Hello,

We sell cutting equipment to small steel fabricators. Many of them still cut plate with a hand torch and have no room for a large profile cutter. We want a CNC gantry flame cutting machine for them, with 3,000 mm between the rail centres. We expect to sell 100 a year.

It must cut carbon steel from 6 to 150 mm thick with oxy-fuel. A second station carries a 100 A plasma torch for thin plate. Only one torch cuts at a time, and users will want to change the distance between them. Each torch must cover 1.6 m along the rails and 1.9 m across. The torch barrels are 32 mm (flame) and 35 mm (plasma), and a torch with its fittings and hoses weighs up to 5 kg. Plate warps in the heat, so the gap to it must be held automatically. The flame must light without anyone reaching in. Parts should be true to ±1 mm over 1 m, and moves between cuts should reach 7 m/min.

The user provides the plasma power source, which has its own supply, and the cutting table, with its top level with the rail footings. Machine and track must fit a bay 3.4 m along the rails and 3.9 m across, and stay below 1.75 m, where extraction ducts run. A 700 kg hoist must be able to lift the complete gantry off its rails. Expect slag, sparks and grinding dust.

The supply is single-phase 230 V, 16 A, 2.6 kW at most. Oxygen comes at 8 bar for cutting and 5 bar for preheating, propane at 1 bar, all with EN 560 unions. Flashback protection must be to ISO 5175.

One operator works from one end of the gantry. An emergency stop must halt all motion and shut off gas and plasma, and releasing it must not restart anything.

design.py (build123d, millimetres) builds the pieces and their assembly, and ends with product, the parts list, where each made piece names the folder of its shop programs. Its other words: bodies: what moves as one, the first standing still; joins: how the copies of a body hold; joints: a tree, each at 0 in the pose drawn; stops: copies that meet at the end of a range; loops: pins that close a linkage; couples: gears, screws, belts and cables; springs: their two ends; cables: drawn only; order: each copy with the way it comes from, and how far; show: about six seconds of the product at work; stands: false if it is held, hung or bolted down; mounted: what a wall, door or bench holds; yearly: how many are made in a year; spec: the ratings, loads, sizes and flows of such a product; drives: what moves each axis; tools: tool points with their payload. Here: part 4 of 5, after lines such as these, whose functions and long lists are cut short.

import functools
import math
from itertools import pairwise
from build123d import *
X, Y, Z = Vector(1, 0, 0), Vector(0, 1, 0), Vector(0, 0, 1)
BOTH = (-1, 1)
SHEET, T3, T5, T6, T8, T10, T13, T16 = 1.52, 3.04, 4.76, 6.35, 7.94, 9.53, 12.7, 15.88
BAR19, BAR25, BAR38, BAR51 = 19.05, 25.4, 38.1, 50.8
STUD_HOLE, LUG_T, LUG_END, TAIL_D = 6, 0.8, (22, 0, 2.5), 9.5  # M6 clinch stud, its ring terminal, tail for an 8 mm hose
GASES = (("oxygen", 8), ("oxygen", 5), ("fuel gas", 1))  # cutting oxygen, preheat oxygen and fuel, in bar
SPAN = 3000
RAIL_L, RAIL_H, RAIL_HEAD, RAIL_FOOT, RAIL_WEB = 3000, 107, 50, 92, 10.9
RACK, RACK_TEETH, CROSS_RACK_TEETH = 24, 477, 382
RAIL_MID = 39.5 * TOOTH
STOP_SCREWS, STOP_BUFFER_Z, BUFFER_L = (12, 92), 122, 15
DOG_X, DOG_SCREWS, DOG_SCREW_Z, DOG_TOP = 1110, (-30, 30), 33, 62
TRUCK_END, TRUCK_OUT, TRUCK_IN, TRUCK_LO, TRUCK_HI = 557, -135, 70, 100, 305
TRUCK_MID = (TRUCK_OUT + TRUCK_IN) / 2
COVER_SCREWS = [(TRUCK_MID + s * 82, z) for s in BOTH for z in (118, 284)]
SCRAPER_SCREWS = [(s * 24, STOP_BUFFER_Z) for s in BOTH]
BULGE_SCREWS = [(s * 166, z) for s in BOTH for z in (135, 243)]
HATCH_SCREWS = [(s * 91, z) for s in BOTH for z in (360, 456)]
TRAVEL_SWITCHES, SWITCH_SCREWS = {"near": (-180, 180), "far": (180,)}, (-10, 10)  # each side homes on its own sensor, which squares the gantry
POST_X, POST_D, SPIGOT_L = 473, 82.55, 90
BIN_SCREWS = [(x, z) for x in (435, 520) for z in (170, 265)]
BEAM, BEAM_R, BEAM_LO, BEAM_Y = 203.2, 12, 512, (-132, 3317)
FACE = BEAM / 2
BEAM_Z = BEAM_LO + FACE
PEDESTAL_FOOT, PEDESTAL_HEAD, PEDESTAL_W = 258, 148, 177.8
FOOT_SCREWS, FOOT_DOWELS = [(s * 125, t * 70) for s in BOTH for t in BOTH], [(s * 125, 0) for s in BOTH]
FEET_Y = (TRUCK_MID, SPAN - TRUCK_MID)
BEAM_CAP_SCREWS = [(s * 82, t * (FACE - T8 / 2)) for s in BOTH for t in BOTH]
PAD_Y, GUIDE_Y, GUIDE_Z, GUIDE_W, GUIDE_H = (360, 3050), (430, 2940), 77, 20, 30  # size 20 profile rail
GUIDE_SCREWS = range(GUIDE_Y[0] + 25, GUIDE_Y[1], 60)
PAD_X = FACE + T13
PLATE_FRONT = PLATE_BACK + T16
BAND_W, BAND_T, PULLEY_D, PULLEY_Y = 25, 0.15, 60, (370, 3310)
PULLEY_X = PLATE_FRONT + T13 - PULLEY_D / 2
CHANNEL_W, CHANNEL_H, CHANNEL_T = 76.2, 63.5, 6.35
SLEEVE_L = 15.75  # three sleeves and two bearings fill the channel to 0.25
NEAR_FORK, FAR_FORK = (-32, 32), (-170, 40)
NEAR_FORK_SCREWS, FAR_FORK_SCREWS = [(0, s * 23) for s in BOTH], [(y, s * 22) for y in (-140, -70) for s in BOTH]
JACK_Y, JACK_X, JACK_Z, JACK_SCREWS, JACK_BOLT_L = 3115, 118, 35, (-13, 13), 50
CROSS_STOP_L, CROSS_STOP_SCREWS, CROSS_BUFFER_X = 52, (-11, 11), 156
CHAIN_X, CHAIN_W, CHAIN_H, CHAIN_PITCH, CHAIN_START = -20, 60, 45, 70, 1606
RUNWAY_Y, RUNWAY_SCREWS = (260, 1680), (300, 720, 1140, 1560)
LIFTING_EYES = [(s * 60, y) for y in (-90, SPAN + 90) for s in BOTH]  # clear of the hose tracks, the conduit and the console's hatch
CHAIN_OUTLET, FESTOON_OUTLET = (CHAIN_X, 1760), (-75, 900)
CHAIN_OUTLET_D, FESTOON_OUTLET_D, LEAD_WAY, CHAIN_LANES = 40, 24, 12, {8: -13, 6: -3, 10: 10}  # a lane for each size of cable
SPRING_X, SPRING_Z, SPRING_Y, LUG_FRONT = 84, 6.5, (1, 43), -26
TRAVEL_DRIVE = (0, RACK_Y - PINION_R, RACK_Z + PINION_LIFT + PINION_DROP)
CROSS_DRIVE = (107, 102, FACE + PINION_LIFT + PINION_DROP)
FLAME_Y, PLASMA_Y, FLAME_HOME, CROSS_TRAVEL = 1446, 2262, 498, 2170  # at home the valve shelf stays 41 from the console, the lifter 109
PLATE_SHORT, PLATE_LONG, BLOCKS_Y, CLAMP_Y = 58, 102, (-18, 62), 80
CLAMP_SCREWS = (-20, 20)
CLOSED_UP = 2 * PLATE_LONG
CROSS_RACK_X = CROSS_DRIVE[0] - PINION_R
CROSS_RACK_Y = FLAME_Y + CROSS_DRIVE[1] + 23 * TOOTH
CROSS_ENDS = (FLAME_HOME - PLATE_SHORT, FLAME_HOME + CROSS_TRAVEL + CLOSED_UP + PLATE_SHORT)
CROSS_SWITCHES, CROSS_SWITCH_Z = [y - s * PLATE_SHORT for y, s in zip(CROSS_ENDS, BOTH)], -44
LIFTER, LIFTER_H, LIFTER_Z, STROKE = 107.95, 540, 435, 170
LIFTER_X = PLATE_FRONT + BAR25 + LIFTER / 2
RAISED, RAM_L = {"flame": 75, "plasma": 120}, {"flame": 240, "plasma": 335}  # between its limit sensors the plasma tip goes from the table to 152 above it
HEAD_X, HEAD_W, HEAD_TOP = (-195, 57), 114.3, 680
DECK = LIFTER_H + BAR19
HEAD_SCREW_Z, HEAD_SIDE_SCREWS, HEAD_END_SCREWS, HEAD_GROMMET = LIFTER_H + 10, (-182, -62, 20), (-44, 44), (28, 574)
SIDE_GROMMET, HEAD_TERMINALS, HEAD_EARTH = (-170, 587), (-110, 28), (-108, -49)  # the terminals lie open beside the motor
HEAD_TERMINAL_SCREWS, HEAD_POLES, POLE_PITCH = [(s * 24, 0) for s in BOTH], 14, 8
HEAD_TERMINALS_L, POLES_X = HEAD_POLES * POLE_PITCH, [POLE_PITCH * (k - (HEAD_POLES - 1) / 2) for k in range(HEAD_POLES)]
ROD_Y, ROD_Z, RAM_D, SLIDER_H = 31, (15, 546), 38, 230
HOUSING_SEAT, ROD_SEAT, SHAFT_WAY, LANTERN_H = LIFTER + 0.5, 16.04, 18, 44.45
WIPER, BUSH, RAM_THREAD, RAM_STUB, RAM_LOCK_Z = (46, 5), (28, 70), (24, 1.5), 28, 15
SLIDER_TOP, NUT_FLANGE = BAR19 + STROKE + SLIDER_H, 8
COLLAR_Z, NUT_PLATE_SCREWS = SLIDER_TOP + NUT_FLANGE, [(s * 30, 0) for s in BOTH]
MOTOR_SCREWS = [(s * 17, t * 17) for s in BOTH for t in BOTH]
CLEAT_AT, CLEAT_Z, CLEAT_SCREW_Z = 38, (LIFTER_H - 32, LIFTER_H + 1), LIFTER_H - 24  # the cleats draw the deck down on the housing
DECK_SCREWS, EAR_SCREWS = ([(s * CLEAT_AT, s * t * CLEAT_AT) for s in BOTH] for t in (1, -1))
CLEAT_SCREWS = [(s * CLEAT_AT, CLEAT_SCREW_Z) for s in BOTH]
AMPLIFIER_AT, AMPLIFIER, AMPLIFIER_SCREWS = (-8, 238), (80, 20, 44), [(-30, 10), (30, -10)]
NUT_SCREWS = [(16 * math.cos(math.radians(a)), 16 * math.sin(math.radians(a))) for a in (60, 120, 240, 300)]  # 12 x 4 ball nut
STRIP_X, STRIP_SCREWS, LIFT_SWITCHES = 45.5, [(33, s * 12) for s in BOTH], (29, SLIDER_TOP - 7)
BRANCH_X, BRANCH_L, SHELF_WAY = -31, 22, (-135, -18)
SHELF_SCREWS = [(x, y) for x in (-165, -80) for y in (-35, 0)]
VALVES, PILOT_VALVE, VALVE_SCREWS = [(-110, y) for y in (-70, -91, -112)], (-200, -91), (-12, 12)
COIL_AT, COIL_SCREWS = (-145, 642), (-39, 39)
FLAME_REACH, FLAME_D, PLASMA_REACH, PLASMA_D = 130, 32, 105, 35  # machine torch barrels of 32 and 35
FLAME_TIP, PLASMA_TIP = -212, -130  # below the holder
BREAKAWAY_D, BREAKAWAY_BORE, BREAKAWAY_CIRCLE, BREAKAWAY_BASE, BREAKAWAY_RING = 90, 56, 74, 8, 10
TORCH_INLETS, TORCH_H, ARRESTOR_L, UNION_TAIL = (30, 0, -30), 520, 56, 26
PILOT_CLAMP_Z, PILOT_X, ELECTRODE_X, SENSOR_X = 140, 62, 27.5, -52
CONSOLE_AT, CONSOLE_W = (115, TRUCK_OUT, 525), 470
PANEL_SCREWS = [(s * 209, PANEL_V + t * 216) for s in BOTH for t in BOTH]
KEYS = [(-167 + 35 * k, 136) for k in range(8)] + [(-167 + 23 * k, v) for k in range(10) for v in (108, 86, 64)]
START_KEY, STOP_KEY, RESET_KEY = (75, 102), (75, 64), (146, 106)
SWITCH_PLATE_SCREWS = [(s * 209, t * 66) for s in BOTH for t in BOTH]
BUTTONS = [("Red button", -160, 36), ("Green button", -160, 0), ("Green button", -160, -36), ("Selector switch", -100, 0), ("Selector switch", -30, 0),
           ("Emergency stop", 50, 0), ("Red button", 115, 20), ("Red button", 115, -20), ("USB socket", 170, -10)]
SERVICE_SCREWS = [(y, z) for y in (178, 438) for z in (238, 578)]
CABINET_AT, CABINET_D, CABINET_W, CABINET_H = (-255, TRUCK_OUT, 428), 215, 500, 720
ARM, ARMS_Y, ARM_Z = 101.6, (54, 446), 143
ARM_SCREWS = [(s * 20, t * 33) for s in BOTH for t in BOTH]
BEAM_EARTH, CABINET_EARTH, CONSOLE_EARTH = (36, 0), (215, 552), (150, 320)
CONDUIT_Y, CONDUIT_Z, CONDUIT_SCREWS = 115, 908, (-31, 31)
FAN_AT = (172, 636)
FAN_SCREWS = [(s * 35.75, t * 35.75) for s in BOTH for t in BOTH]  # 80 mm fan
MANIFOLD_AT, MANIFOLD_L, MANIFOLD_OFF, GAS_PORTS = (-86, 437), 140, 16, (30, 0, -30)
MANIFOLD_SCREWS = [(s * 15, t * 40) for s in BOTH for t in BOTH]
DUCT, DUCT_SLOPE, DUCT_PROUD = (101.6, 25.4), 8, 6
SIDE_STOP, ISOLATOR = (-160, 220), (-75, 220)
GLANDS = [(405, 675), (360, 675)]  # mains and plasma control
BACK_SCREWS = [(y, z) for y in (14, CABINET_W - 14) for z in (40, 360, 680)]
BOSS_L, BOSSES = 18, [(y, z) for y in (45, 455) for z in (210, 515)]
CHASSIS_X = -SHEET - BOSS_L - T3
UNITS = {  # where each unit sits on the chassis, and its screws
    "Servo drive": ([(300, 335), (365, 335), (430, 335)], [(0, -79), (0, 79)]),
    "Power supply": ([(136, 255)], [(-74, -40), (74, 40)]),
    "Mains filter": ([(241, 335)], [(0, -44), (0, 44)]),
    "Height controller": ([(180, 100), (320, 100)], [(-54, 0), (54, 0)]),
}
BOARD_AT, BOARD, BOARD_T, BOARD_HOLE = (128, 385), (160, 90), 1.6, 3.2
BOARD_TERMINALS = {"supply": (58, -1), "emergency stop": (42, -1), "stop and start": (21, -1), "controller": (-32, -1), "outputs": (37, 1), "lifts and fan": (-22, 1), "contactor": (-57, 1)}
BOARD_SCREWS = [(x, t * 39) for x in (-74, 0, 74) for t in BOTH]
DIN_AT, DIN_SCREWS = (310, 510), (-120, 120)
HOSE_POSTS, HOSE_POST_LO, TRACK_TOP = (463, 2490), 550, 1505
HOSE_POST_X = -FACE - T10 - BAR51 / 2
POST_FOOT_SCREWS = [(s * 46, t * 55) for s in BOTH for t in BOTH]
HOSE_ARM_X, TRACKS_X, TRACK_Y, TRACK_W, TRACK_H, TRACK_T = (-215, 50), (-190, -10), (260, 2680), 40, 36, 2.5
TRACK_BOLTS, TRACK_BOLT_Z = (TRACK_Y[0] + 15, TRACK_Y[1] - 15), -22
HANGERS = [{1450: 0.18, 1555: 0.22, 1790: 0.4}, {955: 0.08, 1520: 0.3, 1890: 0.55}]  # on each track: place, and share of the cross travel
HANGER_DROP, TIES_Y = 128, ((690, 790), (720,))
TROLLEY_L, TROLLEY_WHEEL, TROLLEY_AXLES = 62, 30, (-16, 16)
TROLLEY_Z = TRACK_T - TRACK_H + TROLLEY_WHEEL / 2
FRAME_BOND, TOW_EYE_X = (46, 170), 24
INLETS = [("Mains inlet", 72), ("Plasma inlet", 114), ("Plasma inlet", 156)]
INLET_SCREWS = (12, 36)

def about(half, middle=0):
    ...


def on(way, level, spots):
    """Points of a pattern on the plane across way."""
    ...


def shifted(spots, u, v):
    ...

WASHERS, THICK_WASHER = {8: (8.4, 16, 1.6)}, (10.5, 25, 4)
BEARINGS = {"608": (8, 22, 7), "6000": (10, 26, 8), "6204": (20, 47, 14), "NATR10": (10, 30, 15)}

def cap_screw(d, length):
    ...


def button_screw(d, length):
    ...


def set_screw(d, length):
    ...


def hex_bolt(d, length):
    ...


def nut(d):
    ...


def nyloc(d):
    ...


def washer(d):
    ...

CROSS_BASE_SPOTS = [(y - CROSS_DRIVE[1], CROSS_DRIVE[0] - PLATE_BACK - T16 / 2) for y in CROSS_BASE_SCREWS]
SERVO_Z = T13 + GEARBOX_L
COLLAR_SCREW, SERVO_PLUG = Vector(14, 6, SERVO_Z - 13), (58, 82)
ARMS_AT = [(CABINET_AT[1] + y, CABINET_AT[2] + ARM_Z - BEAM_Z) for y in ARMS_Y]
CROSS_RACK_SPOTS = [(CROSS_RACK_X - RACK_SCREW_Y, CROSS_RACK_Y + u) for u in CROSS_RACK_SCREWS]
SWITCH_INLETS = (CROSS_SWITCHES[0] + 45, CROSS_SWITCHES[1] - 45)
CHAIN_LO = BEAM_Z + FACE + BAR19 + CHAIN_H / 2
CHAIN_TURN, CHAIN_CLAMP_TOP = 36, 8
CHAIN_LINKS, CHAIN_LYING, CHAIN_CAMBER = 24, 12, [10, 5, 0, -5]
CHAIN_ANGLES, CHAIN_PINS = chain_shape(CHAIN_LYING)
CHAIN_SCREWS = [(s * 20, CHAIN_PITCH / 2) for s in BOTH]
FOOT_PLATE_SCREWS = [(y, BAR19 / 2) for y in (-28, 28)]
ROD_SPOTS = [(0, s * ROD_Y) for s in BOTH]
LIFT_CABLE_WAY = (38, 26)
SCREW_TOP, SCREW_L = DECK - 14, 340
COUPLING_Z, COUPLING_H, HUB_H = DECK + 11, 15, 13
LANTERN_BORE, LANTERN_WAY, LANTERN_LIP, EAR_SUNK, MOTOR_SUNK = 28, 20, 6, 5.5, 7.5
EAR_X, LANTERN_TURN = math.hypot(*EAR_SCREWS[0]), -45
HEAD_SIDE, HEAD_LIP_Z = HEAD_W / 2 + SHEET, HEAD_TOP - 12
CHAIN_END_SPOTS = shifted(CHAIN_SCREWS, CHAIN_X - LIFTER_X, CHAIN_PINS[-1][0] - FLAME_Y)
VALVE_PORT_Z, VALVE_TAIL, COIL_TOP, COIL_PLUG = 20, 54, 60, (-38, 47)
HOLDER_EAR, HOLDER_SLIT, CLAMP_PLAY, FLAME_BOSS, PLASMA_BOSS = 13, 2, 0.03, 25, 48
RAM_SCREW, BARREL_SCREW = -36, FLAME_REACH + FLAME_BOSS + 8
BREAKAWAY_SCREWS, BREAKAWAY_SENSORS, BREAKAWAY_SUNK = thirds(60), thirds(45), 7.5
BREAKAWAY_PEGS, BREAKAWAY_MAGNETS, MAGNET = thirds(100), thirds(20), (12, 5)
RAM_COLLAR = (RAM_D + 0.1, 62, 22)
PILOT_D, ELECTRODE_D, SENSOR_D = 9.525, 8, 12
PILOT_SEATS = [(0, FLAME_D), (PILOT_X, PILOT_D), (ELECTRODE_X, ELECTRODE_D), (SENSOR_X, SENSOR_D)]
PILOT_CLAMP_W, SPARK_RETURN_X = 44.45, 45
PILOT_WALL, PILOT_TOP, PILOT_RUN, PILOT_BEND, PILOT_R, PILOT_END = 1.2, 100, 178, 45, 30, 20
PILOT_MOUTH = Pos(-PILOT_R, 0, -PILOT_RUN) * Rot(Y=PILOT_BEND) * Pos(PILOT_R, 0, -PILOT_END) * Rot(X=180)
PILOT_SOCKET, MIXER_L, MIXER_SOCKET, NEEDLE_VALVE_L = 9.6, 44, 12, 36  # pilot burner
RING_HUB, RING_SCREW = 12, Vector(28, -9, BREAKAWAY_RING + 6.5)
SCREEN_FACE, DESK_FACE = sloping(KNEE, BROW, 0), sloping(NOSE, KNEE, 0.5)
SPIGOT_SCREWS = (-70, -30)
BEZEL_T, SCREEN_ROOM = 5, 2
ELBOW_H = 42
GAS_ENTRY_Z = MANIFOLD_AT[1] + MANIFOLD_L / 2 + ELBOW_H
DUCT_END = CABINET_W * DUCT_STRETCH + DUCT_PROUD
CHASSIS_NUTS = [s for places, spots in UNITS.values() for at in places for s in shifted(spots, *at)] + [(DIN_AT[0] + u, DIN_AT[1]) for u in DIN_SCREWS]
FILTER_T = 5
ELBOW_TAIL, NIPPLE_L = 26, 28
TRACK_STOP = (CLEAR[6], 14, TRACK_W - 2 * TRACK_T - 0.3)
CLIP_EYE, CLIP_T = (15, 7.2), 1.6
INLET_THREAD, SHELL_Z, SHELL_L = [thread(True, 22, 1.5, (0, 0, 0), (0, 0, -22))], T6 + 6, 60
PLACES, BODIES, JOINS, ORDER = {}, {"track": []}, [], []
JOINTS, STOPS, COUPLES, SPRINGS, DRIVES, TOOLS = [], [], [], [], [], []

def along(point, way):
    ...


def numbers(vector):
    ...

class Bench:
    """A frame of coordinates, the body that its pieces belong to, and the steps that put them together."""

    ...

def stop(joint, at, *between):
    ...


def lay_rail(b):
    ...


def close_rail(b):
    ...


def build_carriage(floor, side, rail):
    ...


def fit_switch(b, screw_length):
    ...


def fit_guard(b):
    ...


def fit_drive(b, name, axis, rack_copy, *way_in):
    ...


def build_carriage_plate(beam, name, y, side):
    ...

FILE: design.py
def fit_lifter(station, name):
    ram_body, screw_body, lift, raised = name + " ram", name + " screw", name + " lift", RAISED[name]
    slide = Pos(0, 0, BAR19 + raised)
    b = station.aside(name + " lifter")
    deck = b.put("Lifter deck", Pos(0, 0, LIFTER_H))
    for spot in ROD_SPOTS:
        b.put("Guide rod", Pos(*spot), -Z * 20)
    b.screws(cap_screw(6, 16), on(Z, DECK - 6.5, ROD_SPOTS), Z)
    for x, y in ROD_SPOTS:
        collar = b.put("Stop collar", Pos(x, y, COLLAR_Z), -Z * (COLLAR_Z + 10))
        b.screws(set_screw(6, 8), [(x - 16, y, COLLAR_Z + 6)], -X)
    b.screws("Deck cable bush", [(*SHELF_WAY, DECK)], Z, 40, snap=[deck])
    b.put("Head terminals", Pos(*HEAD_TERMINALS, DECK), Z * 40)
    b.screws(cap_screw(3, 16), on(Z, DECK + 10, shifted(HEAD_TERMINAL_SCREWS, *HEAD_TERMINALS)), Z)
    fit_lug(b.at(Pos(*HEAD_EARTH, DECK) * Rot(Z=90)))
    strip = b.aside(name + " switch strip")
    strip.put("Switch strip")
    for z in LIFT_SWITCHES:
        fit_switch(strip.at(Plane((STRIP_X, 0, z), x_dir=Y, z_dir=-X).location), 16)
    b.fit(strip, -Z * 10, X * 50)
    b.screws(cap_screw(4, 10), on(Z, LIFTER_H + 2 - T3, STRIP_SCREWS), -Z, 40)
    for z in (0, BEARINGS["608"][2]):  # the lock nut clamps their inner rings, the lantern their outer ones
        b.bearing("608", (0, 0, SCREW_TOP + z), Z, screw_body, b.body)
    ram = b.at(slide, ram_body).aside(name + " slide")
    slider = ram.put("Slider")
    ram.screws("Ball bush", on(Z, SLIDER_H - BUSH[1], ROD_SPOTS), Z)
    ram.screws("Ball bush", on(Z, BUSH[1], ROD_SPOTS), -Z)
    ram.put(name.capitalize() + " ram", Location(), -Z * 40)
    ram.screws(set_screw(6, 12), [(-RAM_THREAD[0] / 2 - 12, 0, RAM_LOCK_Z)], -X)
    ball_nut, screw = ram.copy("Ball nut", Pos(0, 0, SLIDER_H)), b.copy("Ball screw", body=screw_body)
    ram.step([ball_nut, screw], Z * 120)
    ram.screws(cap_screw(4, 16), on(Z, SLIDER_H + NUT_FLANGE, NUT_SCREWS), Z)
    b.fit(ram, -Z * 600)
    b.at(body=screw_body).screws("Lock nut", [(0, 0, DECK)], Z)
    for s in BOTH:
        for x, z in CLEAT_SCREWS:
            station.put("Deck cleat", Pos(x, 0, 0) * Rot(Z=90 - 90 * s), Z * 50)
            station.screws(button_screw(5, 16), [(x, s * LIFTER / 2, z)], Y * s)
    station.fit(b, Z * 800)
    station.screws(cap_screw(5, 30), on(Z, DECK, DECK_SCREWS), Z)
    station.put("Coupling", Pos(0, 0, COUPLING_Z), Z * 50, body=screw_body, clamp=[screw])
    unit = station.aside(name + " lift motor")
    motor = [unit.copy("Lift motor", Pos(0, 0, DECK + LANTERN_H)), unit.copy("Lift motor shaft", Pos(0, 0, DECK + LANTERN_H), screw_body)]
    unit.step(motor)
    unit.put("Coupling hub", Pos(0, 0, COUPLING_Z + COUPLING_H), -Z * 30, body=screw_body, clamp=motor[1:])
    unit.put("Motor lantern", Pos(0, 0, DECK) * Rot(Z=LANTERN_TURN), -Z * 50)
    unit.screws(cap_screw(5, 45), on(Z, DECK + MOTOR_SUNK, MOTOR_SCREWS), -Z)
    station.fit(unit, Z * 60)
    station.screws(cap_screw(5, 70), on(Z, DECK + LANTERN_H - EAR_SUNK, EAR_SCREWS), Z, 140)
    cover = station.aside(name + " head cover")
    hood = cover.put("Head hood")
    cover.screws("Clinch nut", [(HEAD_X[1] - SHEET, v, HEAD_LIP_Z) for v in HEAD_END_SCREWS], -X, 20, press=[hood])
    near_side = "Valve side" if name == "flame" else "Head side"
    sides = [cover.put(side, Pos(0, s * (HEAD_W + SHEET) / 2, 0), Y * s * 30, weld=[hood]) for s, side in zip(BOTH, (near_side, "Head side"))]
    cover.screws("Grommet", [(HEAD_X[0] - SHEET, *HEAD_GROMMET)], -X, 20, snap=[hood])
    if name == "flame":
        cover.screws("Grommet", on(Y, -HEAD_SIDE, [SIDE_GROMMET]), -Y, 20, snap=sides[:1])
        cover.screws("Clinch nut", [(COIL_AT[0] + u, -HEAD_W / 2, COIL_AT[1]) for u in COIL_SCREWS], Y, 20, press=sides[:1])
    station.fit(cover, Z * 160)
    station.put("Head front", Pos(HEAD_X[1], 0, 0), X * 30)
    station.screws(button_screw(4, 8), [(HEAD_X[1] + SHEET, v, HEAD_LIP_Z) for v in HEAD_END_SCREWS], X)
    for s, x in zip(BOTH, HEAD_X):
        spots = HEAD_SIDE_SCREWS[:-1] if (name, s) == ("flame", 1) else HEAD_SIDE_SCREWS  # the last holds the spark lead's clip
        station.screws(button_screw(4, 8), [(u, s * HEAD_SIDE, HEAD_SCREW_Z) for u in spots], Y * s)
        station.screws(button_screw(4, 8), [(x + s * SHEET, v, HEAD_SCREW_Z) for v in HEAD_END_SCREWS], X * s)
    closure = station.aside(name + " lifter foot")
    foot = closure.put("Lifter foot")
    closure.put("Wiper", Location(), -Z * 20, press=[foot])
    station.fit(closure, -Z * 230)
    station.screws(cap_screw(6, 20), on(Z, 7, ROD_SPOTS), -Z)
    for s in BOTH:
        station.screws(button_screw(5, 16), on(Y, s * LIFTER / 2, FOOT_PLATE_SCREWS), Y * s)
    station.joint(lift, "slide", Z, (0, 0, BAR19 + raised), ram_body, range=[-raised, STROKE - raised])
    station.joint(screw_body, "hinge", Z, (0, 0, DECK))
    stop(lift, -raised, slider, foot)
    stop(lift, STROKE - raised, ball_nut, collar)
    COUPLES.append({"follows": screw_body, "drive": lift, "ratio": -360 / 4, "between": [screw, ball_nut], "unit": True})
    DRIVES.append({"joint": lift, "by": motor, "rated": 220, "peak": 900, "speed": 16.7, "brake": True})  # the brake is the motor's self-locking worm
    return station.at(slide * Pos(0, 0, -RAM_L[name]), ram_body)


def fit_holder(b, name, reach, tip):
    holder = b.put(name + " holder", Location(), -Z * 50, clamp=[name + " ram-1"])
    b.screws(cap_screw(6, 25), [(RAM_SCREW, -HOLDER_EAR, BAR25 / 2)], -Y)
    TOOLS.append({"on": "Nozzle-1" if name == "Flame" else "Plasma torch-1", "at": b.point(reach, 0, tip), "payload_kg": 6})
    return holder, b.at(Pos(reach, 0, tip))


def for_gas(name, gas):
    return "Fuel " + name.lower() if gas == "fuel gas" else name


def fit_arrestor(b, gas):
    """An arrestor on a burner's inlet, and the hose's union on the arrestor."""
    b.put(for_gas("Flashback arrestor", gas), Location(), Z * 30)
    b.ferrules([(0, 0, ARRESTOR_L + UNION_TAIL)], Z, b.put(for_gas("Inlet tail", gas), Pos(0, 0, ARRESTOR_L), Z * 30))


def fit_lug(b, screw_length=10):
    """A ring terminal on bare metal, under a screw along z."""
    b.put("Earth lug", Location(), Z * 60)
    b.screws(cap_screw(6, screw_length), [(0, 0, LUG_T)], Z, 60)
    return b


def fit_button(b, name, thickness):
    b.put(name, Location(), Z * 60)
    b.screws("Panel nut", [(0, 0, -thickness)], -Z, 50)


def fit_earth(b, sheet):
    """A stud that is pressed through the sheet along z, with a ring terminal on bare metal."""
    b.put("Earth stud", Location(), -Z * 30, press=[sheet])
    lug = b.at(Pos(0, 0, SHEET))
    lug.put("Earth lug", Location(), Z * 30)
    lug.screws(nyloc(6), [(0, 0, LUG_T)], Z, 30)
    return lug


floor = Bench(Location(), "track", ORDER)
gantry = floor.at(body="gantry")
OPPOSITE = Pos(0, SPAN, 0) * Rot(Z=180)

TRAVEL_REACH = RAIL_L / 2 - BUFFER_L - TRUCK_END - T6 - T5
TRAVEL_RANGE = [round(RAIL_MID + s * TRAVEL_REACH, 2) for s in BOTH]
CROSS_RANGE = [FLAME_HOME - FLAME_Y, FLAME_HOME + CROSS_TRAVEL - FLAME_Y]
SPACING_RANGE = [FLAME_Y + CLOSED_UP - PLASMA_Y, CROSS_ENDS[1] - PLATE_SHORT - PLASMA_Y]
floor.joint("travel", "slide", X, (0, 0, RAIL_H), "gantry", range=TRAVEL_RANGE, lifts_off=True)
gantry.joint("cross", "slide", Y, (PAD_X, FLAME_Y, BEAM_Z), "flame station", range=CROSS_RANGE, after={"spacing": SPACING_RANGE[0]})
gantry.at(body="flame station").joint("spacing", "slide", Y, (PAD_X, PLASMA_Y, BEAM_Z), "plasma station", range=SPACING_RANGE, holds_by=["Band jaw-4", "Band-1"])

# Track, end carriages and their drives
rails = [floor.at(Pos(RAIL_MID, 0, 0) * side) for side in (Location(), OPPOSITE)]
trucks = {"near": gantry, "far": gantry.at(OPPOSITE)}
for (side, truck), rail, rack_copy in zip(trucks.items(), rails, ("Rack-1", "Rack-2")):
    build_carriage(truck, side, lay_rail(rail))
    fit_drive(truck.at(Pos(TRAVEL_DRIVE)), side, "travel", rack_copy, Z * 60, Y * 4, Z * 420)
    for x in (math.copysign(DOG_X, u) for u in TRAVEL_SWITCHES[side]):
        rail.put("Trip dog", Pos(x, RAIL_WEB / 2, 0), Y * 60)
        rail.screws(cap_screw(6, 12), [(x + u, RAIL_WEB / 2 + T5, DOG_SCREW_Z) for u in DOG_SCREWS], Y)

# Beam with guides and carriages
beam = gantry.at(Pos(0, 0, BEAM_Z)).aside("beam")
tube = beam.put("Beam")
for y in FEET_Y:
    beam.put("Beam foot", Pos(0, y, -FACE - T13), -Z * 40, weld=[tube])
for s in BOTH:
    beam.put("Guide pad", Pos(FACE, 0, s * GUIDE_Z), X * 60, weld=[tube])
for x, y in LIFTING_EYES:
    beam.put("Lifting boss", Pos(x, y, FACE), Z * 40, weld=[tube])
for y, z in ARMS_AT:
    arm = beam.put("Cabinet arm", Pos(-FACE, y, z), -X * 60, weld=[tube])
    beam.put("Arm plate", Pos(CABINET_AT[0], y, z), -X * 30, weld=[arm])
for s in BOTH:
    beam.put("Guide rail", Pos(PAD_X, 0, s * GUIDE_Z), X * 50)
    beam.screws(cap_screw(5, 16), [(PAD_X + 9, y, s * GUIDE_Z) for y in GUIDE_SCREWS], X)
for y in CROSS_SWITCHES:
    fit_switch(beam.at(Plane((FACE, y, CROSS_SWITCH_Z), x_dir=Y, z_dir=X).location), 20)
beam.screws("Small cable bush", [(FACE, y, CROSS_SWITCH_Z) for y in SWITCH_INLETS], X, snap=[tube])
beam.screws("Chain outlet bush", [(*CHAIN_OUTLET, FACE)], Z, snap=[tube])
beam.screws("Festoon outlet bush", [(*FESTOON_OUTLET, FACE)], Z, snap=[tube])
beam.put("Cross rack", Pos(CROSS_RACK_X, CROSS_RACK_Y, FACE) * Rot(Z=90), Z * 40)
beam.screws(cap_screw(6, 25), on(Z, FACE + RACK - 7, CROSS_RACK_SPOTS), Z)
beam.put("Chain runway", Pos(CHAIN_X, 0, FACE + BAR19 / 2), Z * 40)
beam.screws(cap_screw(6, 12), [(CHAIN_X, y, FACE + T5) for y in RUNWAY_SCREWS], Z)
beam.screws("Lifting eye", [(x, y, FACE + BAR38) for x, y in LIFTING_EYES], Z)
master, slave = build_carriage_plate(beam, "flame", FLAME_Y, 1), build_carriage_plate(beam, "plasma", PLASMA_Y, -1)
gantry.fit(beam, Z * 300)
for y in FEET_Y:
    gantry.screws(cap_screw(12, 25), on(Z, BEAM_LO, shifted(FOOT_SCREWS, 0, y)), Z, 260)

# Band, its pulleys and the cross stops
beam = gantry.at(Pos(0, 0, BEAM_Z))
beam.put("Jack block", Pos(FACE, JACK_Y, JACK_Z), X * 60)
beam.screws(cap_screw(6, 25), [(FACE + BAR25 - 7, JACK_Y, JACK_Z + v) for v in JACK_SCREWS], X)
for side, y, name, spots in zip(trucks, PULLEY_Y, ("Fixed fork", "Tension fork"), (NEAR_FORK_SCREWS, FAR_FORK_SCREWS)):
    beam.put(name, Pos(FACE, y, 0), X * 80)
    beam.screws(washer(8), on(X, FACE + CHANNEL_T, shifted(spots, y, 0)), X)
    beam.screws(cap_screw(8, 16), on(X, FACE + CHANNEL_T + WASHERS[8][2], shifted(spots, y, 0)), X)
    pin, body = beam.at(Pos(PULLEY_X, y, 0)), side + " pulley"
    hub = pin.aside(body + " hub")
    pulley = hub.put("Band pulley", body=body)
    hub.bearing("6000", (0, 0, -SLEEVE_L / 2), -Z, "gantry", body, seat=[pulley])
    hub.screws("Pulley sleeve", [(0, 0, -SLEEVE_L / 2)], Z)
    hub.bearing("6000", (0, 0, SLEEVE_L / 2), Z, "gantry", body, seat=[pulley])
    for s in BOTH:
        hub.screws("Pulley sleeve", [(0, 0, s * (SLEEVE_L / 2 + BEARINGS["6000"][2]))], Z * s)
    pin.fit(hub, X * 80)
    pin.screws(cap_screw(10, 90), [(0, 0, -CHANNEL_W / 2)], -Z)
    pin.screws(nyloc(10), [(0, 0, CHANNEL_W / 2)], Z, 15)
    pin.joint(body, "hinge", Z)
beam.screws(nut(6), [(JACK_X, JACK_Y - BAR19 / 2, JACK_Z)], -Y, 30)
beam.screws(hex_bolt(6, JACK_BOLT_L), [(JACK_X, PULLEY_Y[1] + FAR_FORK[0] - JACK_BOLT_L, JACK_Z)], -Y, 60)
beam.step([beam.copy("Band", Pos(PULLEY_X, sum(PULLEY_Y) / 2, 0))], in_place="threaded")
for body, y in (("flame station", FLAME_Y + CLAMP_Y), ("plasma station", PLASMA_Y - CLAMP_Y)):
    clamp = beam.at(Pos(PLATE_FRONT, y, 0), body)
    clamp.put("Band jaw", Location(), -Z * 240)
    clamp.put("Band jaw", Pos(T13 + BAND_T, 0, 0), X * 140)
    clamp.screws(cap_screw(6, 40), [(2 * T13 + BAND_T, 0, v) for v in CLAMP_SCREWS], X, 160)
for y, s in zip(CROSS_ENDS, BOTH):
    end = beam.at(Pos(PAD_X, y + s * (BUFFER_L + BAR25 / 2), GUIDE_Z) * Rot(X=90 + 90 * s))
    end.put("Cross stop", Location(), X * 60)
    end.screws(cap_screw(6, 40), [(CROSS_STOP_L - 20, 0, v) for v in CROSS_STOP_SCREWS], X)
    buffer, = end.screws("Buffer", [(CROSS_BUFFER_X - PAD_X, BAR25 / 2, 0)], Y, 30)
    stop("cross", CROSS_RANGE[s > 0], slave if s > 0 else master, buffer)
stop("spacing", SPACING_RANGE[0], slave, master)
stop("spacing", SPACING_RANGE[1], slave, buffer)

# Cross drive, lifters and torches
flame, plasma = (gantry.at(Pos(LIFTER_X, y, LIFTER_Z), name + " station") for name, y in (("flame", FLAME_Y), ("plasma", PLASMA_Y)))
flame_ram, plasma_ram = fit_lifter(flame, "flame"), fit_lifter(plasma, "plasma")
cross_drive = beam.at(Pos(0, FLAME_Y, 0) * Pos(CROSS_DRIVE) * Rot(Z=90), "flame station")
seat = cross_drive.aside("cross drive base")
seat.put("Spring lug", Pos(SPRING_X, LUG_FRONT, 0), Z * 30, weld=[seat.put("Cross drive base")])
fit_guard(seat)
cross_drive.fit(seat, Z * 60, X * 250)
cross_drive.screws(cap_screw(8, 20), on(Z, -8.5, CROSS_BASE_SPOTS), Z, 40)
fit_drive(cross_drive, "cross", "cross", "Cross rack-1", Z * 80, X * 250)
_, plasma_torch = fit_holder(plasma_ram, "Plasma", PLASMA_REACH, PLASMA_TIP)
mount = plasma_ram.at(Pos(PLASMA_REACH, 0, BAR25))
breakaway = mount.at(Pos(0, 0, BREAKAWAY_BASE))
magnet_base, magnet_ring = mount.copy("Breakaway base"), breakaway.copy("Breakaway ring")
magnets = [breakaway.copy("Breakaway magnet", Pos(*spot), magnet=[magnet_base]) for spot in BREAKAWAY_MAGNETS]
mount.step([magnet_base, magnet_ring, *magnets] + [breakaway.copy("Breakaway sensor", Pos(*spot)) for spot in BREAKAWAY_SENSORS], Z * 40)
mount.screws(cap_screw(5, 25), on(Z, BREAKAWAY_SUNK - BAR25, BREAKAWAY_SCREWS), -Z)
plasma_torch.put("Plasma torch", Location(), Z * 260, clamp=[magnet_ring])
breakaway.screws(cap_screw(5, 16), [RING_SCREW], -Y)
flame_ram.put("Ram collar", Pos(0, 0, BAR25), -Z * 70)
flame_ram.screws(set_screw(6, 12), [(0, -RAM_D / 2 - 12, BAR25 + RAM_COLLAR[2] / 2)], -Y)
holder, torch = fit_holder(flame_ram, "Flame", FLAME_REACH, FLAME_TIP)
torch.step([torch.copy("Flame torch", clamp=[holder]), torch.copy("Nozzle")], Z * 260)
flame_ram.screws(cap_screw(6, 25), [(BARREL_SCREW, -HOLDER_EAR, BAR25 / 2)], -Y)
for y, (gas, _) in zip(TORCH_INLETS, GASES):
    fit_arrestor(torch.at(Pos(0, y, TORCH_H)), gas)
amplifier = flame.at(Pos(AMPLIFIER_AT[0], -LIFTER / 2, AMPLIFIER_AT[1]))
amplifier.put("Height amplifier", Location(), -Y * 40)
amplifier.screws(button_screw(4, 25), on(Y, -AMPLIFIER[1], AMPLIFIER_SCREWS), -Y)
spark_clip = flame.at(Plane((HEAD_SIDE_SCREWS[-1], HEAD_SIDE, HEAD_SCREW_Z), x_dir=Z, z_dir=Y).location)
spark_clip.put("Spark lead clip", Location(), Z * 30)
spark_clip.screws(button_screw(4, 10), [(0, 0, CLIP_T)], Z, 40)
lead_clip = plasma.at(Pos(*SHELF_SCREWS[1], LIFTER_H) * Rot(Y=180))
lead_clip.put("Lead clip", Location(), Z * 30)
lead_clip.screws(button_screw(5, 10), [(0, 0, CLIP_T)], Z, 40)
pilot = torch.at(Pos(0, 0, PILOT_CLAMP_Z)).aside("igniter")
pilot.put("Igniter clamp")
pilot.put("Spark electrode", Pos(ELECTRODE_X, 0, 12), -Z * 80)
burner = pilot.at(Pos(PILOT_X, 0, PILOT_TOP)).aside("pilot tube")
burner.at(PILOT_MOUTH).put("Flame cup", Location(), Z * 20, weld=[burner.put("Igniter tube")])
pilot.fit(burner, -Z * (PILOT_TOP + 10), turn={"at": burner.point(0, 0, 0), "axis": [0, 0, 1], "angle": 90})
pilot.put("Height sensor", Location(), -Z * 60)
pilot.screws(set_screw(5, 16), [(x, d / 2 + 16, BAR19 / 2) for x, d in PILOT_SEATS[1:]], Y)
torch.fit(pilot, -Z * (PILOT_CLAMP_Z + 30))
torch.screws(set_screw(5, 6), [(0, FLAME_D / 2 + 6, PILOT_CLAMP_Z + BAR19 / 2)], Y)
spark_return = fit_lug(torch.at(Plane((SPARK_RETURN_X, PILOT_CLAMP_W / 2, PILOT_CLAMP_Z + BAR19 / 2), x_dir=Z, z_dir=Y).location))
mixer = torch.at(Pos(PILOT_X, 0, PILOT_CLAMP_Z + PILOT_TOP - MIXER_SOCKET))
mixer.put("Pilot mixer", Location(), Z * 30)
mixer.screws(set_screw(5, 6), [(0, PILOT_D / 2 + 6, MIXER_SOCKET / 2)], Y)
needle = mixer.at(Pos(0, 0, MIXER_L)).aside("pilot needle valve")
needle.put("Needle valve")
needle.screws("Pilot jet", [(0, 0, -8)], -Z, 20)
mixer.fit(needle, Z * 30)
pilot_inlet = mixer.at(Pos(0, 0, MIXER_L + NEEDLE_VALVE_L))
fit_arrestor(pilot_inlet, "fuel gas")

# Gas valves, ignition and drag chain
shelf = flame.at(Pos(0, 0, LIFTER_H)).aside("valve shelf")
shelf.screws("Clinch nut", on(Z, -T3, CHAIN_END_SPOTS), -Z, 20, press=[shelf.put("Valve shelf")])
valves = [shelf.at(place) for place in [Pos(*spot) for spot in VALVES] + [Pos(*PILOT_VALVE, -T3) * Rot(X=180)]]
for valve, name in zip(valves, ("Gas valve", "Gas valve", "Fuel valve", "Gas valve")):
    body = valve.put(name, Location(), Z * 90)
    for end, out in [((s * VALVE_TAIL, 0, VALVE_PORT_Z), X * s) for s in BOTH] + [((BRANCH_X, 0, -BRANCH_L), -Z)] * (name == "Fuel valve"):
        valve.ferrules([end], out, body)
    valve.screws(cap_screw(4, 10), [(u, 0, -T3) for u in VALVE_SCREWS], -Z)
    valve.put("Valve coil", Location(), Z * 60)
    valve.screws(nut(6), [(0, 0, COIL_TOP)], Z)
flame.fit(shelf, -Z * 6, -Y * 120)
flame.screws(cap_screw(5, 12), on(Z, LIFTER_H - T3, SHELF_SCREWS), -Z, 40)
flame.put("Ignition transformer", Pos(COIL_AT[0], -HEAD_SIDE, COIL_AT[1]), -Y * 100)
flame.screws(button_screw(4, 8), [(COIL_AT[0] + u, -HEAD_SIDE - 3, COIL_AT[1]) for u in COIL_SCREWS], -Y)
links = [gantry.at(Pos(CHAIN_X, CHAIN_START + CHAIN_PITCH, CHAIN_LO) * Rot(Z=180))]
links += [gantry.at(Pos(CHAIN_X, *pin) * Rot(X=angle), f"chain link {k + 1}") for k, (pin, angle) in enumerate(zip(CHAIN_PINS, CHAIN_ANGLES))]
links += [gantry.at(Pos(CHAIN_X, *CHAIN_PINS[-1]), "flame station")]
for link in links:
    gantry.step([link.copy("Chain link" if link in links[1:-1] else "Chain end link")], in_place="opened")  # its cheeks spring over the pins of the link before
for before, link, pin, (a, b) in zip(links, links[1:], CHAIN_PINS, pairwise([180] + CHAIN_ANGLES)):
    gantry.at(body=before.body).joint(link.body, "hinge", -X, (CHAIN_X, *pin), range=[round(b - a - CHAIN_CAMBER[0] * (before is not links[0]), 2), round(b - a + CHAIN_TURN, 2)], limp=True)
LOOPS = [{"between": [link.body for link in links[-2:]], "at": links[-1].point(0, 0, 0), "axis": [1, 0, 0]}]
for end, length in ((gantry.at(Pos(CHAIN_X, *CHAIN_PINS[0])), 35), (links[-1], 40)):
    end.put("Chain cable clamp", Location(), Z * 60)
    end.screws(cap_screw(4, length), on(Z, CHAIN_CLAMP_TOP, CHAIN_SCREWS), Z, 60)

# Cabinet
cabinet = gantry.at(Pos(CABINET_AT))
case = cabinet.aside("cabinet")
shell = case.put("Cabinet shell")
case.screws("Clinch nut", on(X, SHEET - CABINET_D, BACK_SCREWS), X, 20, press=[shell])
for y in ARMS_Y:
    case.put("Cabinet doubler", Pos(-SHEET, y, ARM_Z), -Z * 220, weld=[shell])
cabinet_earth = fit_earth(case.at(Plane((0, *CABINET_EARTH), x_dir=Y, z_dir=-X).location), shell)
case.screws("Chassis boss", on(X, -SHEET, BOSSES), -X, 240, weld=[shell])
for s, z in zip(BOTH, (0, CABINET_H - SHEET)):
    case.put("Cabinet lid", Pos(0, 0, z), Z * s * 30, weld=[shell])
duct = case.at(Pos(MANIFOLD_AT[0], 0, GAS_ENTRY_Z) * Rot(X=DUCT_SLOPE))
duct_tube = duct.put("Gas duct", Location(), Y * (DUCT_END + 20), weld=[shell])
duct.put("Grommet strip", Pos(0, DUCT_END, 0), Y * 20, press=[duct_tube])
for name, spot in zip(("Mains gland", "Control gland"), GLANDS):
    case.screws(name, on(X, 0, [spot]), X, 60)
case.screws("Gland nut", on(X, -SHEET, GLANDS), -X, 60)
manifold = case.at(Pos(MANIFOLD_AT[0], -MANIFOLD_OFF, MANIFOLD_AT[1])).aside("manifold")
manifold.put("Gas manifold")
for u, (gas, _) in zip(GAS_PORTS, GASES):
    for name, drop in (("Inlet nipple", 0), ("Inlet tail", NIPPLE_L)):
        manifold.put(for_gas(name, gas), Pos(u, -BAR25 / 2, -MANIFOLD_L / 2 - drop) * Rot(X=180), -Z * 30)
    elbow = manifold.put(for_gas("Outlet elbow", gas), Pos(u, -BAR25 / 2, MANIFOLD_L / 2), Z * 30)
    manifold.ferrules([(u, ELBOW_TAIL - BAR25 / 2, MANIFOLD_L / 2 + ELBOW_H)], Y, elbow)
manifold.screws("Manifold spacer", on(Y, 0, MANIFOLD_SCREWS), Y)
case.fit(manifold, -Y * 40)
case.screws(cap_screw(6, 25), on(Y, SHEET, shifted(MANIFOLD_SCREWS, *MANIFOLD_AT)), Y, 60)
case.put("Fan", Plane((-SHEET, *FAN_AT), x_dir=Y, z_dir=-X).location, -X * 240)
for name, x in (("Fan filter", 0), ("Fan guard", FILTER_T)):
    case.put(name, Plane((x, *FAN_AT), x_dir=Y, z_dir=X).location, X * 30)
case.screws(cap_screw(4, 40), on(X, FILTER_T + SHEET, shifted(FAN_SCREWS, *FAN_AT)), X)
case.screws(nyloc(4), on(X, -SHEET - 25, shifted(FAN_SCREWS, *FAN_AT)), -X, 220)
cabinet.fit(case, -X * 100)
cabinet.screws(cap_screw(8, 16), [p for y in ARMS_Y for p in on(X, -SHEET - T6, shifted(ARM_SCREWS, y, ARM_Z))], -X, 240)
beam_earth = fit_lug(cabinet.at(Plane((-SHEET - T6, ARMS_Y[1] + BEAM_EARTH[0], ARM_Z + BEAM_EARTH[1]), x_dir=Z, z_dir=-X).location), 16)
chassis = cabinet.at(Pos(CHASSIS_X, 0, 0)).aside("chassis")
chassis.screws("Clinch nut", on(X, T3, CHASSIS_NUTS), X, 20, press=[chassis.put("Chassis")])
for name, (places, spots) in UNITS.items():
    for y, z in places:
        chassis.put(name, Pos(0, y, z), -X * 170)
        chassis.screws(button_screw(4, 8), on(X, -2, shifted(spots, y, z)), -X, 170)
din_rail = chassis.put("DIN rail", Pos(0, *DIN_AT), -X * 170)
chassis.screws(button_screw(4, 8), [(-1, DIN_AT[0] + u, DIN_AT[1]) for u in DIN_SCREWS], -X)
for name, u in (("Terminal row", -60), ("Contactor", 30), ("Breaker", 90)):
    chassis.put(name, Pos(0, DIN_AT[0] + u, DIN_AT[1]), Y * 260, clamp=[din_rail])
board = chassis.at(Plane((0, *BOARD_AT), x_dir=-Y, z_dir=-X).location)
board.screws("Board spacer", on(Z, 0, BOARD_SCREWS), Z)
board.put("Relay board", Pos(0, 0, 10), Z * 170)
board.screws(cap_screw(3, 6), on(Z, 10 + BOARD_T, BOARD_SCREWS), Z)
cabinet.fit(chassis, -X * 240)
cabinet.screws(cap_screw(6, 12), on(X, CHASSIS_X, BOSSES), -X, 220)
fit_button(cabinet.at(along((SIDE_STOP[0], 0, SIDE_STOP[1]), -Y)), "Red button", SHEET)
isolator = cabinet.at(Plane((ISOLATOR[0], 0, ISOLATOR[1]), x_dir=X, z_dir=-Y).location)
fit_button(isolator, "Isolator knob", SHEET)
isolator.put("Mains isolator", Location(), -Z * 10, Y * 50 - X * 40, -Z * 20, -X * 150, clamp=["Isolator knob-1"])

# Console
console = gantry.at(Pos(CONSOLE_AT)).aside("console")
spigot_at = Vector(POST_X, TRUCK_MID, CONSOLE_AT[2])
front = console.put("Console front")
for face, spots in ((SCREEN_FACE, PANEL_SCREWS), (DESK_FACE, SWITCH_PLATE_SCREWS)):
    console.at(face.location).screws("Clinch nut", on(Z, -SHEET, spots), -Z, 20, press=[front])
back = console.put("Console back", Location(), -X * 30, weld=[front])
console.screws("Clinch nut", on(X, SHEET, SERVICE_SCREWS), X, 20, press=[back])
console_earth = fit_earth(console.at(Plane((0, *CONSOLE_EARTH), x_dir=Z, z_dir=X).location), back)
bottom = console.put("Console floor", Location(), -Z * 30, weld=[front, back])
console.put("Console spigot", Pos(spigot_at - Vector(CONSOLE_AT)), -Z * 30, weld=[bottom])
for s, y in zip(BOTH, (0, CONSOLE_W - SHEET)):
    console.put("Console side", Pos(0, y, 0), Y * s * 30, weld=[bottom, front, back])
gantry.fit(console, Z * 320)
gantry.screws(button_screw(6, 12), [spigot_at + Vector(0, POST_D / 2, z) for z in SPIGOT_SCREWS], Y, 40)
conduit_y = CABINET_AT[1] + CONDUIT_Y
gantry.put("Conduit", Plane((CABINET_AT[0], conduit_y, CONDUIT_Z), x_dir=Z, z_dir=X).location, -Y * 200)
for s, x in zip(BOTH, (CABINET_AT[0], CONSOLE_AT[0])):
    gantry.screws(button_screw(4, 8), [(x + s * SHEET, conduit_y, CONDUIT_Z + v) for v in CONDUIT_SCREWS], X * s, 30)
console = gantry.at(Pos(CONSOLE_AT))
display, desk = console.at(SCREEN_FACE.location), console.at(DESK_FACE.location)
keys = [("Keypad key", spot) for spot in KEYS] + [("Green key", START_KEY), ("Red key", STOP_KEY), ("Red key", RESET_KEY)]
display.step([display.copy("Controller"), display.copy("Screen gasket"), display.copy("Screen")] + [display.copy(name, Pos(*spot, BEZEL_T)) for name, spot in keys], Z * 320)
display.screws(button_screw(4, 10), on(Z, BEZEL_T, PANEL_SCREWS), Z)
switches = desk.aside("switch plate")
switches.put("Switch plate")
for name, u, v in BUTTONS:
    fit_button(switches.at(Pos(u, v, SHEET)), name, SHEET)
desk.fit(switches, Z * 120)
desk.screws(button_screw(4, 8), on(Z, SHEET, SWITCH_PLATE_SCREWS), Z)
console.put("Console hatch", Location(), -X * 100)
console.screws(button_screw(4, 8), on(X, -SHEET, SERVICE_SCREWS), -X)
cabinet.put("Cabinet back", Pos(-CABINET_D, 0, 0), -X * 100)
cabinet.screws(button_screw(4, 8), on(X, -CABINET_D - SHEET, BACK_SCREWS), -X)

# Hose frame
ARM_HEIGHT = TRACK_TOP + BAR38 / 2
for side, y in zip(trucks, HOSE_POSTS):
    frame = gantry.at(Pos(0, y, 0)).aside(side + " hose post")
    post = frame.put("Hose post", Pos(HOSE_POST_X, 0, HOSE_POST_LO))
    frame.put("Post foot", Pos(-FACE, 0, BEAM_Z), X * 30, weld=[post])
    frame.put("Hose arm", Pos(0, 0, ARM_HEIGHT), Z * 30, weld=[post])
    gantry.fit(frame, -X * 200)
    gantry.screws(cap_screw(8, 20), on(X, -FACE - T10, shifted(POST_FOOT_SCREWS, y, BEAM_Z)), -X)
frame_bond = [fit_lug(gantry.at(Plane((x, HOSE_POSTS[0] + y, BEAM_Z), x_dir=Y * -s, z_dir=-X).location)) for s, x, y in zip(BOTH, (-FACE - T10, -FACE), FRAME_BOND)]
rings = []
for x, gliders, tie, ties_y in zip(TRACKS_X, HANGERS, ("Hose tie", "Lead tie"), TIES_Y):
    track = gantry.at(Pos(x, 0, TRACK_TOP))
    section = track.put("Hose track", Location(), -Z * 60)
    track.screws(button_screw(6, 10), [(0, y, -TRACK_T) for y in HOSE_POSTS], -Z)
    for y, share in gliders.items():
        name = f"hanger {len(rings) + 1}"
        trolley = track.at(Pos(0, y, 0), name)
        axles = {f"{name} axle {k}": (0, v, TROLLEY_Z) for k, v in enumerate(TROLLEY_AXLES, 1)}
        wheels = [trolley.copy("Hanger wheels", along(p, X), axle) for axle, p in axles.items()]
        trolley.step([trolley.copy("Hose hanger"), *wheels], Y * (TRACK_Y[1] + 40 - y))
        track.joint(name, "slide", Y, (0, y, -TRACK_H / 2), range=[round(share * end, 1) for end in CROSS_RANGE])
        COUPLES.append({"follows": name, "drive": "cross", "ratio": share, "cable": True})
        for (axle, p), pair in zip(axles.items(), wheels):
            trolley.joint(axle, "hinge", X, p)
            COUPLES.append({"follows": axle, "drive": name, "friction": True, "between": [pair, section]})
        rings.append(track.at(Pos(0, y, -HANGER_DROP), name))
    for s, y in zip(BOTH, TRACK_BOLTS):
        track.put("Track stop", along((-TRACK_STOP[2] / 2, y, TRACK_BOLT_Z), X), Y * s * 40)
    track.screws(cap_screw(6, 50), [(TRACK_W / 2, y, TRACK_BOLT_Z) for y in TRACK_BOLTS], X, 70)
    track.screws(nyloc(6), [(-TRACK_W / 2, y, TRACK_BOLT_Z) for y in TRACK_BOLTS], -X, 30)
    track.step([track.copy(tie, Pos(0, y, 0), tie=[section]) for y in ties_y], in_place="tied")
inlets = gantry.at(Pos(0, HOSE_POSTS[0] + BAR38 / 2, ARM_HEIGHT))
inlets.put("Inlet plate", Location(), Y * 20, Z * 60)
inlets.screws(cap_screw(6, 12), [(x, T6, 0) for x in INLET_SCREWS], Y, 30)
inlets.screws("Tow eye", [(TOW_EYE_X, -BAR38, 0)], -Y, 30)
for name, x in INLETS:
    fit_button(inlets.at(along((x, 0, 0), -Y)), name, T6)
    inlets.screws(name.replace("inlet", "back shell"), [(x, SHELL_Z, 0)], Y, 50)

# Covers and end stops
for truck in trucks.values():
    for s in BOTH:
        truck.put("End cover", Pos(s * (TRUCK_END + T6 / 2), 0, 0), X * s * 60)
        truck.screws(cap_screw(5, 16), on(X, s * (TRUCK_END + T6), COVER_SCREWS), X * s)
        truck.put("Scraper", Pos(s * (TRUCK_END + T6 + T5 / 2), 0, 0), X * s * 60)
        truck.screws(button_screw(5, 10), on(X, s * (TRUCK_END + T6 + T5), SCRAPER_SCREWS), X * s)
    truck.put("Drive cover", Pos(0, TRUCK_OUT, 0), -Y * 40)
    truck.screws(button_screw(5, 10), on(Y, TRUCK_OUT - SHEET, BULGE_SCREWS), -Y)
    truck.put("Pedestal hatch", Pos(0, TRUCK_MID - PEDESTAL_W / 2 - T8, 0), -Y * 40)
    truck.screws(button_screw(5, 10), on(Y, TRUCK_MID - PEDESTAL_W / 2 - T8 - SHEET, HATCH_SCREWS), -Y)
tool_bin = trucks["far"].at(Pos(0, TRUCK_IN, 0)).aside("tool bin")
tool_bin.put("Bin floor", Location(), X * 200, weld=[tool_bin.put("Tool bin")])
trucks["far"].fit(tool_bin, Y * 60)
trucks["far"].screws(button_screw(5, 10), on(Y, TRUCK_IN + SHEET, BIN_SCREWS), Y, 220)
for s, y in zip(BOTH, BEAM_Y):
    if s < 0:
        beam.put("Beam cap", Pos(0, y - T3 / 2, 0), -Y * 60)
    else:
        far_cap = beam.at(Pos(0, y + T3 / 2, 0)).aside("far beam cap")
        far_cap.put("Far beam cap")
        fit_button(far_cap.at(along((0, T3 / 2, 0), Y)), "Emergency stop", T3)
        beam.fit(far_cap, Y * 60)
    beam.screws(cap_screw(4, 10), on(Y, y + s * T3, BEAM_CAP_SCREWS), Y * s)
buffers = [close_rail(rail) for rail in rails]
for end, scraper, buffer in zip(TRAVEL_RANGE, ("Scraper-1", "Scraper-2"), buffers[0]):
    stop("travel", end, scraper, buffer)


# Cables and hoses. Each has the length for its whole range; loops are drawn as smooth curves, and ties within beam and cabinet are left out
def cable(d, finish, *way):
    """A bench sets the frame and body of the points after it. A point with a fourth entry is passed in that direction; a plain one is an end or a rounded corner."""
    knots, through = [], []
    for item in way:
        if isinstance(item, Bench):
            bench = item
        else:
            knots.append((bench.body, Vector(bench.point(*item[:3])), [bench.way(Vector(v).normalized()) for v in item[3:]]))
    for k, (body, p, heading) in enumerate(knots):
        runs = [(b[1] - a[1]).normalized() for a, b in pairwise(knots[max(k - 1, 0):k + 2])]
        if heading or len(runs) == 1:
            through.append([body, numbers(p), numbers((heading or runs)[0])])
        else:
            setback = CABLE_BEND * d * math.tan(math.radians(runs[0].get_angle(runs[1]) / 2))
            through += [[body, numbers(p + run * s * setback), numbers(run)] for s, run in zip(BOTH, runs)]
    CABLES.append({"d": d, "finish": finish, "through": through})


def through_arm(k, u, v, x):
    """From x in the cabinet through one of its arms into the beam, at (u, v) off the hole's centre."""
    return [cabinet, (x, ARMS_Y[k] + u, ARM_Z + v), beam]


def along_beam(u, v, x, lane):
    """Through the far arm, and down to a lane on the floor of the beam."""
    y, z = ARMS_AT[1]
    return through_arm(1, u, v, x) + [(lane, y + u, z + v), (lane, y + 110, z + v), (lane, y + 260, BEAM_FLOOR)]


def through_chain(lane):
    """Up out of the beam and through every link of the drag chain."""
    way = [gantry, (CHAIN_X + lane, CHAIN_OUTLET[1], CHAIN_LO), links[0], (-lane, CHAIN_PITCH / 2, 0, Y)]
    return way + [item for link in links[1:] for item in (link, (lane, CHAIN_PITCH / 2, 0, Y))]


def festoon(hangers, sags, u, v):
    """Through the rings of some hangers, with a loop after each one that has a sag."""
    way = []
    for k, hanger in enumerate(hangers):
        way += [hanger, (u, 0, v, Y)]
        if k < len(sags):
            way.append((2 * u, (hangers[k + 1].frame.position.Y - hanger.frame.position.Y) / 2, v - sags[k], Y))
    return way


def riser_x(k):
    return HOSE_POST_X + 13 * (k - 2)


def riser(k):
    """Up beside the near post and over its arm."""
    x, out = riser_x(k), 8 * (k % 2)
    return [gantry, (x, 290 + 3 * (k - 2), 1200, Z), (x, 284 - out, 1370, Z), (x, HOSE_POSTS[0], ARM_HEIGHT + BAR38 / 2 + 8 + out, Y)]


def from_strip(pole, side):
    """Out of a head's terminal strip, toward the motor (-1) or the wall (1)."""
    return (HEAD_TERMINALS[0] + POLES_X[pole], HEAD_TERMINALS[1] + 10 * side, STRIP_Z, Y * side)


def from_terminals(x, y):
    return [cabinet, (CHASSIS_X - 48, y, DIN_AT[1]), (x, y, DIN_AT[1])]


def from_board(name, clear, aside=0):
    """Out of one of the relay board's terminal blocks."""
    u, edge = BOARD_TERMINALS[name]
    return [cabinet] + [(BOARD_X, BOARD_AT[0] - u + aside, BOARD_AT[1] + edge * (BOARD[1] / 2 - 1 + run)) for run in (0, clear)]


def through_conduit(u, v, x):
    return [cabinet, (x, CONDUIT_Y + u, CONDUIT_Z - CABINET_AT[2] + v), console, (20, CONDUIT_Y + u, CONDUIT_Z - CONSOLE_AT[2] + v, X)]


CABLES, CABLE_BEND, BEAM_FLOOR = [], 4.5, T8 + 7 - FACE
HOSE, HOSE_D, MULTICORE_D = "#c8323e rubber", 12, 10
SHEATH, MOTOR_SHEATH, SIGNAL_SHEATH, EARTH = "black rubber", "orange plastic", "grey plastic", "#8cc020 plastic"
DRIVES_Y = [y for y, _ in UNITS["Servo drive"][0]]
DRIVE_LO, DRIVE_HI = about(73, UNITS["Servo drive"][0][0][1])
BOARD_X = CHASSIS_X - 16
STRIP_Z, HOSE_END = DECK + 8, ARRESTOR_L + UNION_TAIL

# Gas: manifold, duct, rear track and its hangers, valve, flashback arrestor
hose_loops = [[(-180, 1640, 1150, (0, 0.25, -1)), (-160, 1650, 900, -Z), (-140, 1565, 805, (0.2, -1, 0)), (-120, 1475, 900, Z), (-60, 1410, 1064, (1, -0.5, 0.3))],
              [(-180, 1770, 1170, (0, 0.3, -1)), (-130, 1660, 965, (0.2, -1, 0)), (-70, 1410, 1068, (0.8, -1, 0.1))],
              [(-180, 1960, 1170, (0, 0.1, -1)), (-150, 1770, 990, (0.1, -1, 0)), (-85, 1400, 1072, (0.8, -1, 0.1))]]
for k, (port, valve, y, loop) in enumerate(zip(GAS_PORTS, valves, HANGERS[0], hose_loops)):
    x, lane, drop = MANIFOLD_AT[0] + port, TRACKS_X[0] + 13 * (k - 1), 1030 + 95 * k
    cable(HOSE_D, HOSE, cabinet, (x, ELBOW_TAIL - BAR25 / 2 - MANIFOLD_OFF, GAS_ENTRY_Z, Y), duct, (port, 40, -2.5, Y), (port, DUCT_END + 2, -2.5, Y),
          gantry, (-240 - 6 * k, 425 + 14 * k, 1060, X), (riser_x(k), 355, 1085, (0, -1, 0.4)), *riser(k), (lane, 680, TRACK_TOP + 7, Y), (lane, drop - 230, TRACK_TOP + 7, Y),
          (TRACKS_X[0] - 30, drop - 90, TRACK_TOP + 7, Y), (TRACKS_X[0] - 30, drop + 15, 1430, (0, 1, -3)), (TRACKS_X[0] - 14, (drop + y) / 2, 1245 - 35 * k, Y),
          rings[k], (0, 0, -15, Y), gantry.at(body=rings[k].body), *loop[:-1], gantry.at(body=valve.body), loop[-1], valve, (-134, 4, 70, (1, -0.2, -0.8)), (-VALVE_TAIL, 0, VALVE_PORT_Z, X))
    inlet_y = TORCH_INLETS[k]
    cable(HOSE_D, HOSE, valve, (VALVE_TAIL, 0, VALVE_PORT_Z, X), (190, 0, 28, (1, 0.05, 0.1)), (300, 20, 36, (1, 0.25, 0)), (415, 60, -75, -Z),
          torch, (65, inlet_y, TORCH_H + 175, (-1, 0, -0.8)), (0, inlet_y, TORCH_H + HOSE_END, -Z))
cable(HOSE_D, HOSE, valves[2], (BRANCH_X, 0, -BRANCH_L, -Z), (-112, 10, -132, -X), valves[3], (-VALVE_TAIL - 54, 0, VALVE_PORT_Z + 54, -Z), (-VALVE_TAIL, 0, VALVE_PORT_Z, X))
cable(HOSE_D, HOSE, valves[3], (VALVE_TAIL, 0, VALVE_PORT_Z, X), flame, (20, -80, 517, X), (84, -66, 470, (0.5, 0, -1)), (172, -60, 330, (0.5, 0, -1)),
      pilot_inlet, (4, -36, 250, (0, 0.3, -1)), (0, 0, HOSE_END, -Z))

# Servo motors: a power cable and an encoder cable each
for d, finish, s, x in ((8, MOTOR_SHEATH, -1, -150), (6, SIGNAL_SHEATH, 1, -138)):
    u, (arm_y, arm_z) = 5 * s, ARMS_AT[0]
    plug_y, plug_z = TRAVEL_DRIVE[1] + SERVO_PLUG[0], TRAVEL_DRIVE[2] + SERVO_Z + SERVO_PLUG[1]
    near, far = ([trucks[side], (t * u, TRUCK_MID - 4, 455), (t * u, 22, 400), (t * u, 22, plug_z), (t * u, plug_y, plug_z)] for side, t in (("near", 1), ("far", -1)))
    cable(d, finish, cabinet, (x, DRIVES_Y[0], DRIVE_LO), (x, DRIVES_Y[0], ARM_Z + u), *through_arm(0, -4, u, x), (-70, arm_y - 4, arm_z + u), (u, FEET_Y[0] - 4, arm_z + u), *near)
    cable(d, finish, cabinet, (x, DRIVES_Y[1], DRIVE_LO), (x, DRIVES_Y[1], ARM_Z - 14), *along_beam(u, -14, x, 20 + u), (u, FEET_Y[1] - 150, BEAM_FLOOR), (u, FEET_Y[1] - 70, -55), (u, FEET_Y[1] + 4, -55), *far)
    lane = CHAIN_LANES[d]
    cable(d, finish, cabinet, (x, ARMS_Y[1] + u - 4, DRIVE_LO), *along_beam(u - 4, 12, x, CHAIN_X + lane), (CHAIN_X + lane, CHAIN_OUTLET[1], BEAM_FLOOR),
          *through_chain(lane), cross_drive, (u, CROSS_DRIVE[0] - CHAIN_X - lane, SERVO_Z + SERVO_PLUG[1] + 6), (u, SERVO_PLUG[0], SERVO_Z + SERVO_PLUG[1] + 6))

# Stations: a multicore to the terminals in each head, and leads from there
into_head = [(HEAD_X[0] - 8, *HEAD_GROMMET, X), (HEAD_X[0] + 8, *HEAD_GROMMET, X), (HEAD_TERMINALS[0] - HEAD_TERMINALS_L / 2, HEAD_TERMINALS[1], STRIP_Z, X)]
cable(MULTICORE_D, SHEATH, *from_terminals(-122, 240), (-122, 240, ARM_Z - 12), *along_beam(0, -2, -122, FESTOON_OUTLET[0]), (*FESTOON_OUTLET, BEAM_FLOOR),
      (*FESTOON_OUTLET, FACE + 20, Z), gantry, (-35, 880, 1270, (0.15, 0, 1)), *festoon(rings[3:5], (280,), -7, -12), (-40, 380, -170, -Z), flame, (HEAD_X[0] - 76, 190, 660, (-0.1, -1, -0.3)), (HEAD_X[0] - 70, 72, 612, (0.5, -1, -0.6)), *into_head)
lane = CHAIN_LANES[MULTICORE_D]
cable(MULTICORE_D, SHEATH, *from_terminals(-122, 252), (-122, 252, ARM_Z - 2), *along_beam(-12, -2, -122, CHAIN_X + lane), (CHAIN_X + lane, CHAIN_OUTLET[1], BEAM_FLOOR),
      *through_chain(lane), (lane, 300, 150, (0, 0.6, 1)), *festoon(rings[5:], (), -7, -12), plasma,
      *[(HEAD_X[0] - 78, *knot) for knot in ((0, 680, (0, 1, -0.5)), (350, 565, -Z), (290, 505, -Y))], (HEAD_X[0] - 66, 84, 572, (0.4, -1, 0.3)), *into_head)
for station in (flame, plasma):
    motor_z = DECK + LANTERN_H + 26
    cable(4, SHEATH, station, from_strip(1, 1), (-166, 51, 592, (-1, 0, 1.5)), (-184, 10, motor_z, -Y), (-158, -18, motor_z, X))
    cable(3, EARTH, station, from_strip(11, -1), (HEAD_EARTH[0], HEAD_EARTH[1] + LUG_END[0], DECK + LUG_END[2], -Y))
    for s, z in zip(BOTH, LIFT_SWITCHES):
        x, y = LIFT_CABLE_WAY[0] + 1.7 * s, LIFT_CABLE_WAY[1]
        cable(3, SIGNAL_SHEATH, station, from_strip(12 + (s < 0), 1), (-40, 51 + 2 * s, STRIP_Z, X), (14 + 2 * s, 42 + 2 * s, DECK + 20, (1, -0.6, 0)), (x, y, DECK, -Z), (x, y, CLEAT_Z[0] - 5, -Z),
              (x, y + 8, z + 30, -Z), (x, y + 8, z), (x, 18, z))
(side_x, side_z), (shelf_x, shelf_y) = SIDE_GROMMET, SHELF_WAY
ends = [(u, v, [(side_x + u, y, side_z + v), valve, (COIL_PLUG[0], 0, COIL_PLUG[1] + v)]) for (u, v), (_, y), valve in zip(((4.4, 0), (0, 0), (-4.4, 0)), VALVES, valves)]
ends.insert(0, (2.2, 3.8, [(side_x + 2.2, -82, side_z + 3.8), (side_x + 2.2, -82, COIL_AT[1] - 30)]))
for k, (u, v, end) in enumerate(ends):  # ignition transformer with its earth core, three gas valves
    cable(3.5, SHEATH, flame, from_strip(5 - k, -1), (side_x + u, -50, side_z + v, -Y), *end)
down_deck = [[from_strip(7 + k, -1), (shelf_x + 14, shelf_y + 8 - 7 * k, DECK + 15, (-1, -0.5, 0)), *[(shelf_x, shelf_y + 2 - 4 * k, z, -Z) for z in (DECK, 525)]] for k in (0, 1)]
